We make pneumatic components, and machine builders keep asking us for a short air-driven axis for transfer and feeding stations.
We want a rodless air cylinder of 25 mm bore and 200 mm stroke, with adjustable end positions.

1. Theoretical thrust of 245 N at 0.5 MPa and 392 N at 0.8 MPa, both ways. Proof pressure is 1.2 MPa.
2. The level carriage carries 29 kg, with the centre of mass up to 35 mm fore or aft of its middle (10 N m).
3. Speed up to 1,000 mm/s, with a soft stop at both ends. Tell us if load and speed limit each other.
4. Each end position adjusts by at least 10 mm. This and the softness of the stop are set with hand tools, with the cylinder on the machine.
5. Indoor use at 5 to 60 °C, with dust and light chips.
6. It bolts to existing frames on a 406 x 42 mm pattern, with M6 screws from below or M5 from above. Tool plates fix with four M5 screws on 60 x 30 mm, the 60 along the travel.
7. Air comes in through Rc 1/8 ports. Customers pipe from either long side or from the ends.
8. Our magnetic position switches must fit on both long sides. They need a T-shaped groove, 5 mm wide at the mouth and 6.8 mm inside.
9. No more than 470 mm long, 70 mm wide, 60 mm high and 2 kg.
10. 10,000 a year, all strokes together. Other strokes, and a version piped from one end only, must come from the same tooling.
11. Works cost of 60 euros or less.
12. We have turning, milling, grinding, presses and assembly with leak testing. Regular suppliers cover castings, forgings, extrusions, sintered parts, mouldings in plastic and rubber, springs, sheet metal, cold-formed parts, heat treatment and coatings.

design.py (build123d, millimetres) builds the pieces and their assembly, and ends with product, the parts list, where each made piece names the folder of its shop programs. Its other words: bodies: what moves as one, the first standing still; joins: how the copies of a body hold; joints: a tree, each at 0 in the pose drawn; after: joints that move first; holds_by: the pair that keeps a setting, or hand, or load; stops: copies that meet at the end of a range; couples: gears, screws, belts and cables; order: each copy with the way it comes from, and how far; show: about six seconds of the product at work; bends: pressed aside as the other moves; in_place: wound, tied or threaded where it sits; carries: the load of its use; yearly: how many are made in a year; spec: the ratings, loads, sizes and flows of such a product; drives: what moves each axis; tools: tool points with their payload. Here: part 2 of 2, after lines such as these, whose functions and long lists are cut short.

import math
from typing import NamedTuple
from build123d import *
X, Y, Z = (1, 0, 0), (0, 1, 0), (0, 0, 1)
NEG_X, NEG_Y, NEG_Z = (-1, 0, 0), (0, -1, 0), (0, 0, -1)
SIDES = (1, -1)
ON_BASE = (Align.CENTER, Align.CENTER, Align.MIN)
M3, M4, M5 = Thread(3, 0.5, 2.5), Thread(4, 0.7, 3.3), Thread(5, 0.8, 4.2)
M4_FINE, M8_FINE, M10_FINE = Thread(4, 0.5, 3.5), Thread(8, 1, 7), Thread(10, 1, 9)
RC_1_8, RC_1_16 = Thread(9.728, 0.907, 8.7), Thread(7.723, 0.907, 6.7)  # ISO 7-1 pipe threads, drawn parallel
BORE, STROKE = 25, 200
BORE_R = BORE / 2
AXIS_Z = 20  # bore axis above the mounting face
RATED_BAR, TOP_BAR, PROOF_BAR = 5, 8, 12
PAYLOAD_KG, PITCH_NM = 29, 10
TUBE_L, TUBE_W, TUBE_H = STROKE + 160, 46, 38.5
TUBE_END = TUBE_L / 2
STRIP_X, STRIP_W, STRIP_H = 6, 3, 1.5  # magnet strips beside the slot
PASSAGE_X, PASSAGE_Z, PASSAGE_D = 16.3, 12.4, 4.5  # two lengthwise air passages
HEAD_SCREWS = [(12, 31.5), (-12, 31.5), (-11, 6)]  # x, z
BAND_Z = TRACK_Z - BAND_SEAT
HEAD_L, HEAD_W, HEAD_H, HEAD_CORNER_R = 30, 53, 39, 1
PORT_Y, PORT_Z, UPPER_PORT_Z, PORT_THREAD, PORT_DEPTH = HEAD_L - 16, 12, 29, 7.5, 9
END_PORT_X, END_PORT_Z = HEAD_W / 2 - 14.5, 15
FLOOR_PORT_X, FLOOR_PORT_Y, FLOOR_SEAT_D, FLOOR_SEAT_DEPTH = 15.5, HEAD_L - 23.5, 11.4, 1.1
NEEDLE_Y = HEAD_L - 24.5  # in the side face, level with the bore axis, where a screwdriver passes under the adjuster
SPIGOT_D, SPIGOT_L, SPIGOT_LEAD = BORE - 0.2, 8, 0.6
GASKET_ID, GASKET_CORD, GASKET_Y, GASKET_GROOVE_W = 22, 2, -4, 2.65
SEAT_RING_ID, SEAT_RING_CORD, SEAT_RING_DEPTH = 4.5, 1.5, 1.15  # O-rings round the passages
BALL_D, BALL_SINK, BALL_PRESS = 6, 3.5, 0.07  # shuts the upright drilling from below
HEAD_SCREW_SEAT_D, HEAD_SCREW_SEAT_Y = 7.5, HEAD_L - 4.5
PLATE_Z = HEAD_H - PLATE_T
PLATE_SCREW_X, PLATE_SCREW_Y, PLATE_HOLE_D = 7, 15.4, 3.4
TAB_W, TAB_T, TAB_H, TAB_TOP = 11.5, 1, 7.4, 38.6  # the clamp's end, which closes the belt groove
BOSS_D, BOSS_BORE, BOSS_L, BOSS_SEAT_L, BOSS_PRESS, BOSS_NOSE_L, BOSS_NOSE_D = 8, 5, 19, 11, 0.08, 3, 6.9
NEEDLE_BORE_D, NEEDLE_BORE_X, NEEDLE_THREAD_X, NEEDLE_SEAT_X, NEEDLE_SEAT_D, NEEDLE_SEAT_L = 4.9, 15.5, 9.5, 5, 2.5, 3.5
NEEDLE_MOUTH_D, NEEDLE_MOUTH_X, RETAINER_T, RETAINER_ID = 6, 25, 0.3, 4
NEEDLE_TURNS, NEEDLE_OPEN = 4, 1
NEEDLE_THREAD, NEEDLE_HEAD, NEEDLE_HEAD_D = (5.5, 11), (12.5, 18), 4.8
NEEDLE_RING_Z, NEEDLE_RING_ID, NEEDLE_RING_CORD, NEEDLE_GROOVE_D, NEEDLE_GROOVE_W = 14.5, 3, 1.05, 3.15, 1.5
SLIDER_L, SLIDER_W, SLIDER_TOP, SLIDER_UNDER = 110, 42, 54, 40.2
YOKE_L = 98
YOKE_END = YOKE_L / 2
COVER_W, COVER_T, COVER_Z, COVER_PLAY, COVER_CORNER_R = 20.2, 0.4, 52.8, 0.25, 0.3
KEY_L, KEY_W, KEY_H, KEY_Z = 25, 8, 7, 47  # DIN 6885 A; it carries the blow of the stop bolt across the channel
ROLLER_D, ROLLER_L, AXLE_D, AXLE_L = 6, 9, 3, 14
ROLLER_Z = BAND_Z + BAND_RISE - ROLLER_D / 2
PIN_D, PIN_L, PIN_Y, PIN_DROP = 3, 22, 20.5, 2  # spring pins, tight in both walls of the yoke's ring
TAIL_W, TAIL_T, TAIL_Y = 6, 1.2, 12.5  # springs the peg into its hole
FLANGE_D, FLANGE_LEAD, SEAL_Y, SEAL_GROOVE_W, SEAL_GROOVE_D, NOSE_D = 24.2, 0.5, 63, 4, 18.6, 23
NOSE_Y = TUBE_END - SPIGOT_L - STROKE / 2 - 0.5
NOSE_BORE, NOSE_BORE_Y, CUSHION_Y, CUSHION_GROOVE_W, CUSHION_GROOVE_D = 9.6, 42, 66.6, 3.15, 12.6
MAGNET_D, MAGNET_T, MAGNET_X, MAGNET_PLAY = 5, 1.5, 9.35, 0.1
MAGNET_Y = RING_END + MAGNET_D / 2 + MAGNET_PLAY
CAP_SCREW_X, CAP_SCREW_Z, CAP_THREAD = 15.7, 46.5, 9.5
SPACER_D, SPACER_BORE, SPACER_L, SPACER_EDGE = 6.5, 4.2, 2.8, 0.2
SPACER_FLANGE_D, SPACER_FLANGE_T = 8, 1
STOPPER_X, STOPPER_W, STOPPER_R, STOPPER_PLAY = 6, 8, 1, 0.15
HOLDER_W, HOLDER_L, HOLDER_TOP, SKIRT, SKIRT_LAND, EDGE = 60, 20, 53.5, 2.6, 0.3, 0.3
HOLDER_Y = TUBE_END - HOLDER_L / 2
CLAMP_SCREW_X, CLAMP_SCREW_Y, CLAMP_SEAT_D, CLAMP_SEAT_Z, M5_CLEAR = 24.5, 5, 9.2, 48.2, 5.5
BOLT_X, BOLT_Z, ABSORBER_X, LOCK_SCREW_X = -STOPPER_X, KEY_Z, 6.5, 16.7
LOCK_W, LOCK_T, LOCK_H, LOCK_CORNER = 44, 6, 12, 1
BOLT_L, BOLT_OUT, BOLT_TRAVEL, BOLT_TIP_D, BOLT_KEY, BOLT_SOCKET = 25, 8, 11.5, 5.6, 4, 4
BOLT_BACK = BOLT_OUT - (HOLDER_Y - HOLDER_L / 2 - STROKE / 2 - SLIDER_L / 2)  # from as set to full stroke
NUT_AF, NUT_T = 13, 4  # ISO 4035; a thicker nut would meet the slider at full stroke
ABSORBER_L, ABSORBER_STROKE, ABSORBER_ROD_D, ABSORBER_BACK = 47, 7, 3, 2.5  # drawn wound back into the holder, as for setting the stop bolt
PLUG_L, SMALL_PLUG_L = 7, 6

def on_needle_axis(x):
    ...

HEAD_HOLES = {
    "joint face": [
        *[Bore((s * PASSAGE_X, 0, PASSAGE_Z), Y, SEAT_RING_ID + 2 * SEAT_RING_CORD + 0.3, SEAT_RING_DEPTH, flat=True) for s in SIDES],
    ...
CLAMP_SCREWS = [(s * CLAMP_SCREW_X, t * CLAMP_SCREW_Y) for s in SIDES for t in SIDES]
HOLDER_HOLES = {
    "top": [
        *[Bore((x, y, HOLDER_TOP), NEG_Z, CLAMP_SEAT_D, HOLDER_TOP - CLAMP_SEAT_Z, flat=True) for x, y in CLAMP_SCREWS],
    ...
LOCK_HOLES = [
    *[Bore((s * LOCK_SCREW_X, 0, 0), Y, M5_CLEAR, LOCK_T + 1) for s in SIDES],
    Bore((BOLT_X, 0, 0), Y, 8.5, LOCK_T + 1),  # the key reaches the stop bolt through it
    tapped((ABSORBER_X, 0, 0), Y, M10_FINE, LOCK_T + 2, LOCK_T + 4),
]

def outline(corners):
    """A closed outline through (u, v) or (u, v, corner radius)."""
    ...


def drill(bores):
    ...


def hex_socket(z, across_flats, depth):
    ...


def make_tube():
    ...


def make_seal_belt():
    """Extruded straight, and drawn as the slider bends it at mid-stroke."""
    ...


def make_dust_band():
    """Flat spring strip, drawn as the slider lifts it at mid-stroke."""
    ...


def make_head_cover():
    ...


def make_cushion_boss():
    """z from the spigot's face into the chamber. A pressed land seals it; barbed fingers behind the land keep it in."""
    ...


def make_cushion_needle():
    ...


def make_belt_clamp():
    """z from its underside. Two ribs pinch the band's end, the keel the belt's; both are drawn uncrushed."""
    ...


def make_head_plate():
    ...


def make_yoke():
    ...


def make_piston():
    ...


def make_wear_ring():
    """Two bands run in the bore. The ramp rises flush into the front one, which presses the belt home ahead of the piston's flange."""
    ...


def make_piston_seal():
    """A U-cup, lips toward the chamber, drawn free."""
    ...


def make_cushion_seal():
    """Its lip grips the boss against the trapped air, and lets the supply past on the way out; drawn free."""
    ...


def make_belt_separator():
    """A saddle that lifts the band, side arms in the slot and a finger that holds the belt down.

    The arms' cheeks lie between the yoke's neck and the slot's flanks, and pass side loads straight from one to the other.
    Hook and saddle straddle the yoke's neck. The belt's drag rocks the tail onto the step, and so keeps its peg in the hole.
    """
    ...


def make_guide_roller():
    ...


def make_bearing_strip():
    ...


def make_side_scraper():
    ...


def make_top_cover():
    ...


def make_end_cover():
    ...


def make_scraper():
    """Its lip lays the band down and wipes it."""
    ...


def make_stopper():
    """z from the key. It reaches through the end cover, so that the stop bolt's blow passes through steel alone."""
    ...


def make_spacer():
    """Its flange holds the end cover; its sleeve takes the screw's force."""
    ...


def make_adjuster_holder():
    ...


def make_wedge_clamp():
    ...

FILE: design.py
def make_lock_plate():
    """z from the bolt's axis. Drawn against the holder, it jams the thread of a shock absorber."""
    with BuildPart() as plate:
        Box(LOCK_W, LOCK_T, LOCK_H, align=(Align.CENTER, Align.MIN, Align.CENTER))
        chamfer(plate.edges().filter_by(Axis.Y), LOCK_CORNER)
        drill(LOCK_HOLES)
    return plate.part


def make_stop_bolt():
    """z from its tip."""
    r, tip = M8_FINE.d / 2, BOLT_TIP_D / 2
    with BuildPart() as bolt:
        revolve(Plane.XZ * outline([(0, 0), (tip, 0), (r, r - tip), (r, BOLT_L - 0.6), (r - 0.6, BOLT_L), (0, BOLT_L)]), Axis.Z)
        add(hex_socket(BOLT_L, BOLT_KEY, BOLT_SOCKET), mode=Mode.SUBTRACT)
    return bolt.part


# Bought parts


def cap_screw(d, length, head_d, head_h, key, edge):
    with BuildPart() as screw:
        revolve(Plane.XZ * outline([
            (0, -length), (0.38 * d, -length), (d / 2, 0.12 * d - length), (d / 2, 0), (head_d / 2, 0), (head_d / 2, head_h, edge), (0, head_h),
        ]), Axis.Z)
        add(hex_socket(head_h, key, max(0.55 * head_h, 1.2)), mode=Mode.SUBTRACT)
    return screw.part


def make_head_screw():
    return cap_screw(M4.d, 35, 7, 4, 3, 0.4)


def make_adjuster_screw():
    return cap_screw(M5.d, 16, 8.5, 5, 4, 0.5)


def make_plate_screw():
    return cap_screw(M3.d, 6, 5, 1.3, 1.5, 0.3)


def make_button_screw():
    with BuildPart() as screw:
        with BuildSketch(Plane.XZ):
            with BuildLine():
                Polyline((1.55, 2.2), (0, 2.2), (0, -12), (1.55, -12), (2, -11.5), (2, 0), (3.8, 0), (3.8, 0.35))
                RadiusArc((1.55, 2.2), (3.8, 0.35), 4.4)
            make_face()
        revolve(axis=Axis.Z)
        add(hex_socket(2.2, 2.5, 1.3), mode=Mode.SUBTRACT)
    return screw.part


def plug(thread, length, key):
    r = thread.d / 2
    with BuildPart() as body:
        revolve(Plane.XZ * outline([(0, -length), (r - 0.6, -length), (r, 0.6 - length), (r, -0.5), (r - 0.5, 0), (0, 0)]), Axis.Z)
        add(hex_socket(0, key, 0.55 * length), mode=Mode.SUBTRACT)
    return body.part


def make_port_plug():
    return plug(RC_1_8, PLUG_L, 5)


def make_bottom_plug():
    return plug(RC_1_16, SMALL_PLUG_L, 4)


def make_lock_nut():
    corner = NUT_AF / math.sqrt(3)
    with BuildPart() as nut:
        with BuildSketch():
            RegularPolygon(corner, 6)
        extrude(amount=NUT_T)
        r, flat = M8_FINE.d / 2, NUT_AF / 2 - 0.1
        revolve(Plane.XZ * outline([
            (r + 0.3, 0), (flat, 0), (corner + 0.1, 0.6), (corner + 0.1, NUT_T - 0.6), (flat, NUT_T), (r + 0.3, NUT_T), (r, NUT_T - 0.3), (r, 0.3),
        ]), Axis.Z, mode=Mode.INTERSECT)
    return nut.part


def make_shock_absorber():
    """z from the front of its body, with the rod out. A screwdriver turns it from behind."""
    r, rod = M10_FINE.d / 2, ABSORBER_ROD_D / 2
    with BuildPart() as absorber:
        revolve(Plane.XZ * outline([
            (0, -ABSORBER_STROKE), (rod, -ABSORBER_STROKE), (rod, 0), (r - 0.6, 0), (r, 0.6), (r, ABSORBER_L - 0.6), (r - 0.6, ABSORBER_L), (0, ABSORBER_L),
        ]), Axis.Z)
        with Locations((0, 0, ABSORBER_L)):
            Box(2 * M10_FINE.d, 1.2, 3, mode=Mode.SUBTRACT)
    return absorber.part


def o_ring(bore, cord):
    with BuildPart() as ring:
        Torus((bore + cord) / 2, cord / 2)
    return ring.part


def make_tube_gasket():
    return o_ring(GASKET_ID, GASKET_CORD)


def make_passage_o_ring():
    return o_ring(SEAT_RING_ID, SEAT_RING_CORD)


def make_needle_o_ring():
    return o_ring(NEEDLE_RING_ID, NEEDLE_RING_CORD)


def make_ball():
    with BuildPart() as ball:
        Sphere(BALL_D / 2)
    return ball.part


def make_retaining_ring():
    with BuildPart() as ring:
        Cylinder(NEEDLE_MOUTH_D / 2 + 0.02, RETAINER_T, align=ON_BASE)
        Hole(RETAINER_ID / 2)
    return ring.part


def make_spring_pin():
    with BuildPart() as pin:
        Cylinder(PIN_D / 2 + 0.02, PIN_L)
        chamfer(pin.edges().filter_by(GeomType.CIRCLE), 0.3)
        Hole(PIN_D / 2 - 0.6)
        Box(PIN_D, 0.3, PIN_L, align=(Align.MIN, Align.CENTER, Align.CENTER), mode=Mode.SUBTRACT)
    return pin.part


def make_roller_pin():
    with BuildPart() as pin:
        Cylinder(AXLE_D / 2, AXLE_L, align=ON_BASE)
        chamfer(pin.edges().filter_by(GeomType.CIRCLE), 0.3)
    return pin.part


def make_key():
    with BuildPart() as key:
        with BuildSketch():
            SlotOverall(KEY_L, KEY_W)
        extrude(amount=KEY_H)
    return key.part


def make_switch_magnet():
    with BuildPart() as magnet:
        Cylinder(MAGNET_D / 2, MAGNET_T, align=ON_BASE)
        chamfer(magnet.edges().filter_by(GeomType.CIRCLE), 0.2)
    return magnet.part


def make_magnet_strip():
    with BuildPart() as strip:
        Box(STRIP_W, TUBE_L - 1, STRIP_H - 0.1, align=ON_BASE)
    return strip.part


def facing(at, way, turn=0):
    """Places a part so that its own z points the given way."""
    return Location(Plane(at, x_dir=Y if way[0] else X, z_dir=way)) * Rot(Z=turn)


if __name__ == "__main__":
    ends = [Rot(Z=0), Rot(Z=180)]  # copy 1 lies toward +y, copy 2 toward -y
    heads = [end * Pos(Y=TUBE_END) for end in ends]
    pistons = [end * Pos(Z=AXIS_Z) for end in ends]
    caps = [end * Pos(Y=YOKE_END) for end in ends]
    holders = [end * Pos(Y=HOLDER_Y) for end in ends]
    needle_x = NEEDLE_SEAT_X + NEEDLE_OPEN * M4_FINE.pitch
    plug_x = HEAD_W / 2 - 0.2
    side_plugs = [(heads[0], -1, PORT_Z), (heads[0], 1, UPPER_PORT_Z), (heads[1], 1, PORT_Z), (heads[1], 1, UPPER_PORT_Z)]  # both +x lower ports stay open

    tube, seal_belt, dust_band, magnet_strip = make_tube(), make_seal_belt(), make_dust_band(), make_magnet_strip()
    head_cover, cushion_boss, cushion_needle, belt_clamp, head_plate = make_head_cover(), make_cushion_boss(), make_cushion_needle(), make_belt_clamp(), make_head_plate()
    head_screw, plate_screw, port_plug, bottom_plug, ball, retaining_ring = make_head_screw(), make_plate_screw(), make_port_plug(), make_bottom_plug(), make_ball(), make_retaining_ring()
    tube_gasket, passage_o_ring, needle_o_ring = make_tube_gasket(), make_passage_o_ring(), make_needle_o_ring()
    yoke, piston, wear_ring, piston_seal, cushion_seal = make_yoke(), make_piston(), make_wear_ring(), make_piston_seal(), make_cushion_seal()
    spring_pin, switch_magnet, belt_separator, guide_roller, roller_pin = make_spring_pin(), make_switch_magnet(), make_belt_separator(), make_guide_roller(), make_roller_pin()
    bearing_strip, side_scraper, top_cover, key = make_bearing_strip(), make_side_scraper(), make_top_cover(), make_key()
    end_cover, scraper, stopper, spacer, button_screw = make_end_cover(), make_scraper(), make_stopper(), make_spacer(), make_button_screw()
    adjuster_holder, wedge_clamp, lock_plate = make_adjuster_holder(), make_wedge_clamp(), make_lock_plate()
    stop_bolt, lock_nut, adjuster_screw, shock_absorber = make_stop_bolt(), make_lock_nut(), make_adjuster_screw(), make_shock_absorber()

    assembly = Compound(children=[
        Location() * tube,  # Tube-1
        Pos(Z=AXIS_Z) * seal_belt,  # Seal belt-1
        Location() * dust_band,  # Dust band-1
        *[Pos(s * STRIP_X, 0, BAND_Z - STRIP_H) * magnet_strip for s in SIDES],  # Magnet strip
        *[head * head_cover for head in heads],  # Head cover
        *[head * facing((x, HEAD_SCREW_SEAT_Y, z), Y) * head_screw for head in heads for x, z in HEAD_SCREWS],  # Head screw
        *[head * facing((0, -SPIGOT_L, AXIS_Z), NEG_Y) * cushion_boss for head in heads],  # Cushion boss
        *[head * facing((0, GASKET_Y, AXIS_Z), Y) * tube_gasket for head in heads],  # Tube gasket
        *[head * facing((s * PASSAGE_X, SEAT_RING_DEPTH / 2, PASSAGE_Z), Y) * passage_o_ring for head in heads for s in SIDES],  # Passage O-ring
        *[head * facing(on_needle_axis(needle_x), X) * cushion_needle for head in heads],  # Cushion needle
        *[head * facing(on_needle_axis(needle_x + NEEDLE_RING_Z), X) * needle_o_ring for head in heads],  # Needle O-ring
        *[head * facing(on_needle_axis(NEEDLE_MOUTH_X), X) * retaining_ring for head in heads],  # Retaining ring
        *[head * Pos(0, PORT_Y, BALL_SINK) * ball for head in heads],  # Ball
        *[head * facing((s * plug_x, PORT_Y, z), (s, 0, 0)) * port_plug for head, s, z in side_plugs],  # Port plug
        *[head * facing((END_PORT_X, HEAD_L - 0.2, END_PORT_Z), Y) * port_plug for head in heads],  # Port plug
        *[head * facing((FLOOR_PORT_X, FLOOR_PORT_Y, FLOOR_SEAT_DEPTH + 0.2), NEG_Z) * bottom_plug for head in heads],  # Bottom plug
        *[head * Pos(Z=BAND_Z) * belt_clamp for head in heads],  # Belt clamp
        *[head * Pos(Z=PLATE_Z) * head_plate for head in heads],  # Head plate
        *[head * Pos(s * PLATE_SCREW_X, PLATE_SCREW_Y, HEAD_H) * plate_screw for head in heads for s in SIDES],  # Plate screw
        Location() * yoke,  # Yoke-1
        *[place * piston for place in pistons],  # Piston
        *[place * wear_ring for place in pistons],  # Wear ring
        *[place * facing((0, SEAL_Y, 0), Y) * piston_seal for place in pistons],  # Piston seal
        *[place * facing((0, CUSHION_Y, 0), Y) * cushion_seal for place in pistons],  # Cushion seal
        *[place * facing((MAGNET_X, MAGNET_Y, 0), X) * switch_magnet for place in pistons],  # Switch magnet
        *[place * facing((0, PIN_Y, -PIN_DROP), X) * spring_pin for place in pistons],  # Spring pin
        *[end * belt_separator for end in ends],  # Belt separator
        facing((0, 0, ROLLER_Z), X) * guide_roller,  # Guide roller-1
        facing((-AXLE_L / 2, 0, ROLLER_Z), X) * roller_pin,  # Roller pin-1
        *[end * bearing_strip for end in ends],  # Bearing strip
        *[end * side_scraper for end in ends],  # Side scraper
        Pos(Z=COVER_Z) * top_cover,  # Top cover-1
        *[cap * facing((0, 0, KEY_Z), NEG_Y) * key for cap in caps],  # Key
        *[cap * end_cover for cap in caps],  # End cover
        *[cap * scraper for cap in caps],  # Scraper
        *[cap * facing((s * CAP_SCREW_X, 0, CAP_SCREW_Z), Y) * spacer for cap in caps for s in SIDES],  # Spacer
        *[cap * facing((s * STOPPER_X, 0, KEY_Z), Y) * stopper for cap in caps for s in SIDES],  # Stopper
        *[cap * facing((s * CAP_SCREW_X, SPACER_L + SPACER_FLANGE_T, CAP_SCREW_Z), Y) * button_screw for cap in caps for s in SIDES],  # Button screw
        *[holder * adjuster_holder for holder in holders],  # Adjuster holder
        *[holder * side * wedge_clamp for holder in holders for side in ends],  # Wedge clamp
        *[holder * Pos(x, y, CLAMP_SEAT_Z) * adjuster_screw for holder in holders for x, y in CLAMP_SCREWS],  # Clamp screw
        *[holder * Pos(0, HOLDER_L / 2, BOLT_Z) * lock_plate for holder in holders],  # Lock plate
        *[holder * facing((s * LOCK_SCREW_X, HOLDER_L / 2 + LOCK_T, BOLT_Z), Y) * adjuster_screw for holder in holders for s in SIDES],  # Lock screw
        *[holder * facing((BOLT_X, -HOLDER_L / 2 - BOLT_OUT, BOLT_Z), Y) * stop_bolt for holder in holders],  # Stop bolt
        *[holder * facing((BOLT_X, -HOLDER_L / 2, BOLT_Z), NEG_Y, turn) * lock_nut for holder, turn in zip(holders, (14, 18))],  # Lock nut
        *[holder * facing((ABSORBER_X, ABSORBER_BACK - HOLDER_L / 2, BOLT_Z), Y) * shock_absorber for holder in holders],  # Shock absorber
    ])


def made(folder, material, finish, **more):
    return {"folder": folder, "material": material, "finish": finish, **more}


def thread_of(thread, male, start, end):
    return {"male": male, "d": thread.d, "pitch": thread.pitch, "from": list(start), "to": list(end)}


def male(thread, start, end):
    return [thread_of(thread, True, (0, 0, start), (0, 0, end))]


def threads_in(bores):
    return [thread_of(b.thread, False, b.at, Vector(b.at) + Vector(b.along) * b.thread_depth) for b in bores if b.thread]


def copies(name, *numbers):
    return [f"{name}-{n}" for n in numbers]


def put(names, way, travel, **more):
    return {"put": [names] if isinstance(names, str) else names, "from": list(way), "travel": travel, **more}


def head_steps(n, s):
    """Head n, whose outer end and needle side point the way s."""
    upper, lower = (2, 1) if n == 1 else (4, 3)
    return {"group": f"head {n}", "steps": [
        {"put": [f"Head cover-{n}"]},
        put(f"Ball-{n}", NEG_Z, 8),
        put(f"Port plug-{upper}", (s, 0, 0), 10),
        put(f"Port plug-{lower}", NEG_X, 10),
        put(f"Port plug-{4 + n}", (0, s, 0), 10),
        put(f"Bottom plug-{n}", NEG_Z, 10),
        {"group": f"needle {n}", "steps": [{"put": [f"Cushion needle-{n}"]}, put(f"Needle O-ring-{n}", (s, 0, 0), 8)]},
        put(f"@needle {n}", (s, 0, 0), 26),
        put(f"Retaining ring-{n}", (s, 0, 0), 5),
        put(f"Cushion boss-{n}", (0, -s, 0), BOSS_SEAT_L + 4),
        put(f"Tube gasket-{n}", (0, -s, 0), 30),
        put(copies("Passage O-ring", 2 * n - 1, 2 * n), (0, -s, 0), 12),
    ]}


def piston_steps(n, s):
    return {"group": f"piston {n}", "steps": [
        {"put": [f"Piston-{n}"]},
        put(f"Piston seal-{n}", (0, s, 0), 12),
        put(f"Cushion seal-{n}", (0, s, 0), 8),
        put(f"Wear ring-{n}", (0, -s, 0), 48),
        put(f"Switch magnet-{n}", (0, -s, 0), 18),
    ]}


def closing_steps(n, s):
    way, pair = (0, s, 0), (2 * n - 1, 2 * n)
    return [
        put(f"Key-{n}", way, KEY_H + 2),
        {"group": f"end cover {n}", "steps": [{"put": [f"End cover-{n}"]}, put(f"Scraper-{n}", (0, -s, 0), 6), put(copies("Stopper", *pair), (0, -s, 0), 8)]},
        put(f"@end cover {n}", way, 10),
        put(copies("Spacer", *pair), way, 10),
        put(copies("Button screw", *pair), way, 18),
        put(f"Belt clamp-{n}", Z, 10),
        put(f"Head plate-{n}", Z, 6),
        put(copies("Plate screw", *pair), Z, 10),
    ]


def adjuster_steps(n, s):
    pair = (2 * n - 1, 2 * n)
    return [
        {"group": f"adjuster {n}", "steps": [
            {"put": [f"Adjuster holder-{n}"]},
            put(f"Stop bolt-{n}", (0, s, 0), 30),
            put(f"Lock nut-{n}", (0, -s, 0), 12),
            put(f"Lock plate-{n}", (0, s, 0), 8),
            put(copies("Lock screw", *pair), (0, s, 0), 20),
            put(f"Shock absorber-{n}", (0, s, 0), 36),
        ]},
        put(f"Wedge clamp-{pair[0]}", (s, 0, 0), 12),
        put(f"Wedge clamp-{pair[1]}", (-s, 0, 0), 12),
        put(f"@adjuster {n}", Z, 20),
        put(copies("Clamp screw", *range(4 * n - 3, 4 * n + 1)), Z, 24),
    ]


ENDS = {1: 1, 2: -1}
END_NAMES = {1: "far", 2: "near"}
PISTON_AREA = math.pi * BORE_R**2
RATED_FORCE, TOP_FORCE, PAYLOAD_N = int(PISTON_AREA * RATED_BAR / 10), int(PISTON_AREA * TOP_BAR / 10), round(9.81 * PAYLOAD_KG)
KHAKI, NICKEL = "#aba48c plastic", "nickel steel"
BOLT_TURN = 360 * BOLT_BACK / M8_FINE.pitch
BOLT_RANGE = [BOLT_TURN - 360 * BOLT_TRAVEL / M8_FINE.pitch, BOLT_TURN]
NUTS_OFF = {f"{END_NAMES[n]} lock nut": BOLT_TURN for n in ENDS}
BOLTS_BACK = {f"{END_NAMES[n]} stop bolt": BOLT_TURN for n in ENDS}

product = {
    "name": "Rodless air cylinder, 25 mm bore, 200 mm stroke, with stroke adjusters",
    "yearly": 10000,  # this bore in all strokes, which share every tool
    "pieces": {
        "Tube": made("tube", "aluminium 6063-T6", "aluminium"),
        # Belt and band are made straight and only bend elastically when fitted; their waves draw each end in by about 1 mm
        "Seal belt": made("seal_belt", "TPU", "#d8cfa8 plastic", set=True),
        "Dust band": made("dust_band", "stainless spring steel 301", "#968c7e stainless steel", flexible=True, set=True),
        "Head cover": made("head_cover", "aluminium A356", "#85847a paint", threads=threads_in(sum(HEAD_HOLES.values(), []))),
        "Cushion boss": made("cushion_boss", "acetal (POM)", "white plastic"),
        "Cushion needle": made("cushion_needle", "free-cutting steel 11SMnPb30", NICKEL, threads=male(M4_FINE, *NEEDLE_THREAD)),
        "Belt clamp": made("belt_clamp", "PBT-GF30", KHAKI),
        "Head plate": made("head_plate", "stainless steel 304", "#77746f stainless steel"),
        "Yoke": made("yoke", "aluminium 6063-T6", "aluminium"),
        "Piston": made("piston", "aluminium A380", "aluminium"),
        "Wear ring": made("wear_ring", "acetal (POM)", "white plastic"),
        "Piston seal": made("piston_seal", "rubber NBR", "black rubber"),
        "Cushion seal": made("cushion_seal", "rubber NBR", "black rubber"),
        "Belt separator": made("belt_separator", "acetal (POM)", "white plastic"),
        "Guide roller": made("guide_roller", "acetal (POM)", "white plastic"),
        "Bearing strip": made("bearing_strip", "acetal (POM)", "white plastic"),
        "Side scraper": made("side_scraper", "PA6", "black plastic"),
        "Top cover": made("top_cover", "stainless steel 304", "#c4bcae stainless steel"),
        "End cover": made("end_cover", "acetal (POM)", KHAKI),
        "Scraper": made("scraper", "rubber NBR", "black rubber"),
        "Spacer": made("spacer", "stainless steel 304", "stainless steel"),
        "Stopper": made("stopper", "steel C45", NICKEL),
        "Adjuster holder": made("adjuster_holder", "aluminium 6061-T6", "aluminium", threads=threads_in(HOLDER_HOLES["face"])),
        "Wedge clamp": made("wedge_clamp", "aluminium 6061-T6", "aluminium"),
        "Lock plate": made("lock_plate", "aluminium 6061-T6", "#b0afaa aluminium", threads=threads_in(LOCK_HOLES)),
        "Stop bolt": made("stop_bolt", "bolt steel 23MnB4", NICKEL, threads=male(M8_FINE, 0, BOLT_L)),
        "Head screw": {"bought": "ISO4762 M4x35"},
        "Clamp screw": {"bought": "ISO4762 M5x16", "finish": NICKEL},
        "Lock screw": {"bought": "ISO4762 M5x16", "finish": NICKEL},
        "Button screw": {"bought": "ISO7380 M4x12", "finish": NICKEL},
        "Plate screw": {"bought": "thin-head socket screw M3x6", "material": "steel", "finish": NICKEL, "grams": 0.5, "threads": male(M3, 0, -6)},
        "Lock nut": {"bought": "ISO4035 M8x1", "finish": NICKEL},
        "Shock absorber": {"bought": f"shock absorber M10x1, {ABSORBER_STROKE} mm stroke, at least 5 J", "material": "steel", "finish": NICKEL, "grams": 23, "threads": male(M10_FINE, 0, ABSORBER_L)},
        "Port plug": {"bought": "hexagon socket taper plug R1/8 with thread sealant", "material": "steel", "finish": NICKEL, "grams": 3, "threads": male(RC_1_8, 0, -PLUG_L)},
        "Bottom plug": {"bought": "hexagon socket taper plug R1/16 with thread sealant", "material": "steel", "finish": NICKEL, "grams": 1.5, "threads": male(RC_1_16, 0, -SMALL_PLUG_L)},
        "Ball": {"bought": f"BALL {BALL_D}"},
        "Retaining ring": {"bought": f"push-in retaining ring for a {NEEDLE_MOUTH_D} mm bore", "material": "spring steel", "finish": "steel", "grams": 0.04},
        "Tube gasket": {"bought": f"ORING {GASKET_ID}x{GASKET_CORD}", "material": "rubber NBR"},
        "Passage O-ring": {"bought": f"ORING {SEAT_RING_ID}x{SEAT_RING_CORD}", "material": "rubber NBR"},
        "Needle O-ring": {"bought": f"ORING {NEEDLE_RING_ID}x{NEEDLE_RING_CORD}", "material": "rubber NBR"},
        "Magnet strip": {"bought": "rubber magnet strip 3 x 1.4, self-adhesive", "material": "rubber", "finish": "black rubber", "grams": 5.5},
        "Switch magnet": {"bought": f"MAGNET {MAGNET_D}x{MAGNET_T}"},
        "Spring pin": {"bought": f"slotted spring pin ISO 8752 {PIN_D}x{PIN_L}", "material": "spring steel", "finish": "blackened steel", "grams": 0.8},
        "Roller pin": {"bought": f"ISO2338 {AXLE_D}x{AXLE_L}"},
        "Key": {"bought": f"parallel key DIN 6885 A {KEY_W}x{KEY_H}x{KEY_L}", "material": "steel C45", "finish": "steel", "grams": 10.2},
    },
    "bodies": {
        "frame": ["Tube-1"],
        "slider": [
            "Yoke-1", "Roller pin-1", "Top cover-1",
            *[f"{name}-{n}" for n in ENDS for name in (
                "Piston", "Wear ring", "Piston seal", "Cushion seal", "Switch magnet", "Spring pin", "Belt separator", "Bearing strip", "Side scraper", "Key", "End cover", "Scraper")],
            *[copy for name in ("Spacer", "Stopper", "Button screw") for copy in copies(name, 1, 2, 3, 4)],
        ],
        "roller": ["Guide roller-1"],
        **{f"{END_NAMES[n]} bolt": [f"Stop bolt-{n}"] for n in ENDS},
        **{f"{END_NAMES[n]} nut": [f"Lock nut-{n}"] for n in ENDS},
        **{f"{END_NAMES[n]} needle": [f"Cushion needle-{n}", f"Needle O-ring-{n}"] for n in ENDS},
    },
    # The adjusters have no join: their screws wedge them onto the tube's lips, and the heads back them up
    "joins": [
        ["Seal belt-1", "Tube-1", "snap"],
        ["Roller pin-1", "Yoke-1", "rests"],  # the band's spring, not weight, keeps it in its seat
        *[join for n in ENDS for join in (
            [f"Magnet strip-{n}", "Tube-1", "glue"],
            [f"Cushion boss-{n}", f"Head cover-{n}", "snap"],  # its land is pressed in as well
            [f"Ball-{n}", f"Head cover-{n}", "press"],
            [f"Retaining ring-{n}", f"Head cover-{n}", "press"],
            [f"Spring pin-{n}", "Yoke-1", "press"],
            [f"Belt separator-{n}", "Yoke-1", "snap"],
        )],
    ],
    "joints": [
        {"name": "stroke", "type": "slide", "on": "frame", "moves": "slider", "at": [0, 0, AXIS_Z], "axis": Y, "range": [-STROKE / 2, STROKE / 2], "after": {**NUTS_OFF, **BOLTS_BACK}},
        {"name": "roller", "type": "hinge", "on": "slider", "moves": "roller", "at": [0, 0, ROLLER_Z], "axis": X},
        *[{
            "name": f"{END_NAMES[n]} stop bolt", "type": "screw", "on": "frame", "moves": f"{END_NAMES[n]} bolt", "at": [s * BOLT_X, s * HOLDER_Y, BOLT_Z], "axis": [0, s, 0],
            "pitch": M8_FINE.pitch, "range": BOLT_RANGE, "after": {f"{END_NAMES[n]} lock nut": BOLT_TURN},
            "holds_by": [f"Lock nut-{n}", f"Stop bolt-{n}"],
        } for n, s in ENDS.items()],
        *[{
            "name": f"{END_NAMES[n]} lock nut", "type": "screw", "on": f"{END_NAMES[n]} bolt", "moves": f"{END_NAMES[n]} nut", "at": [s * BOLT_X, s * HOLDER_Y, BOLT_Z], "axis": [0, -s, 0],
            "pitch": M8_FINE.pitch, "range": BOLT_RANGE, "after": {f"{END_NAMES[n]} stop bolt": BOLT_RANGE[0]},
            "holds_by": [f"Lock nut-{n}", f"Adjuster holder-{n}"],
        } for n, s in ENDS.items()],
        *[{
            "name": f"{END_NAMES[n]} cushion", "type": "screw", "on": "frame", "moves": f"{END_NAMES[n]} needle", "at": [s * NEEDLE_BORE_X, s * (TUBE_END + NEEDLE_Y), AXIS_Z], "axis": [s, 0, 0],
            "pitch": M4_FINE.pitch, "range": [-360 * NEEDLE_OPEN, 360 * (NEEDLE_TURNS - NEEDLE_OPEN)], "holds_by": [f"Needle O-ring-{n}", f"Head cover-{n}"],
        } for n, s in ENDS.items()],
    ],
    "stops": [{"joint": "stroke", "at": s * STROKE / 2, "between": [f"Stopper-{2 * n}", f"Stop bolt-{n}"]} for n, s in ENDS.items()],
    "couples": [{"follows": "roller", "drive": "stroke", "between": ["Guide roller-1", "Dust band-1"], "friction": True}],
    "bends": [
        *[["Seal belt-1", copy] for copy in ("Yoke-1", *[f"{name}-{n}" for n in ENDS for name in ("Piston", "Wear ring", "Piston seal", "Cushion seal", "Belt separator")])],
        *[["Dust band-1", copy] for copy in (
            "Yoke-1", "Guide roller-1", "Roller pin-1", *[f"{name}-{n}" for n in ENDS for name in ("Belt separator", "Key", "End cover", "Scraper")])],
    ],
    # Supply: compressed air of 1 to 8 bar from the user's five-port valve, at the two open Rc 1/8 ports; nothing is electric
    "drives": [{"joint": "stroke", "by": ["Tube-1", "Piston-1"], "rated": RATED_FORCE, "peak": TOP_FORCE, "speed": 1000, "brake": False}],  # each piston drives one way
    "tools": [{"on": "Yoke-1", "at": [0, 0, SLIDER_TOP], "payload_kg": PAYLOAD_KG}],
    "carries": [{"on": ["Yoke-1"], "newtons": PAYLOAD_N}],
    "order": [
        {"put": ["Tube-1"]},
        put(copies("Magnet strip", 1, 2), Z, 5),
        {"group": "carriage", "steps": [
            {"put": ["Yoke-1"]},
            *[put(f"Belt separator-{n}", (0, s, 0), YOKE_END - TAIL_Y + 2) for n, s in ENDS.items()],
            *[step for n, s in ENDS.items() for step in (piston_steps(n, s), put(f"@piston {n}", (0, s, 0), 40), put(f"Spring pin-{n}", X, 26))],
            {"group": "roller", "steps": [{"put": ["Roller pin-1"]}, put("Guide roller-1", X, 14)]},
            put("@roller", Z, 16),
            put(copies("Bearing strip", 1, 2), Y, YOKE_L + 2),
            put(copies("Side scraper", 1, 2), Y, YOKE_L + 2),
        ]},
        put("@carriage", Y, TUBE_END + NOSE_Y + 2),
        {"put": ["Seal belt-1"], "in_place": "threaded"},  # it is threaded through the carriage first, and both slide in together
        *[step for n, s in ENDS.items() for step in (
            head_steps(n, s), put(f"@head {n}", (0, s, 0), 60), put(copies("Head screw", *range(3 * n - 2, 3 * n + 1)), (0, s, 0), 42))],
        {"put": ["Dust band-1"], "in_place": "threaded"},
        put("Top cover-1", Y, YOKE_L + 2),
        *[step for n, s in ENDS.items() for step in closing_steps(n, s)],
        *[step for n, s in ENDS.items() for step in adjuster_steps(n, s)],
    ],
    "show": [
        {"move": {**NUTS_OFF, **BOLTS_BACK}, "seconds": 1},
        {"move": {"stroke": STROKE / 2}, "seconds": 1},
        {"move": {"stroke": -STROKE / 2}, "seconds": 1.5},
        {"move": {"stroke": STROKE / 2}, "seconds": 1.5},
        {"move": {"stroke": 0}, "seconds": 1},
    ],
    "spec": {
        "size": [HOLDER_W, TUBE_L + 2 * (HEAD_L + TAB_T), SLIDER_TOP],
        "grams": 1800,
        "mates": [[f"Head cover-{n}", "G1/8"] for n in ENDS],  # the ports are Rc 1/8, tapered, of the same diameter and pitch
        "loads": [
            *[{"in": copy, "bar": PROOF_BAR} for copy in ("Tube-1", "Head cover-1")],
            {"joint": "stroke", "newtons": TOP_FORCE},
            {"on": "Yoke-1", "newtons": PAYLOAD_N, "way": NEG_Z, "at": [0, round(1000 * PITCH_NM / PAYLOAD_N), SLIDER_TOP]},
        ],
        "work": [{"drive": "stroke", "by": "fluid", "out": "stroke", "travel": STROKE, "newtons": round(0.9 * RATED_FORCE), "rated": RATED_FORCE}],  # the theoretical thrust, less a tenth for the seals
        "flows": [
            {"of": "air", "bar": TOP_BAR, "in": [HEAD_W / 2 - 2, s * (TUBE_END + PORT_Y), PORT_Z], "out": [0, s * (TUBE_END - SPIGOT_L - BOSS_L - 5), AXIS_Z], "bore": 4}
            for s in SIDES
        ],
    },
}
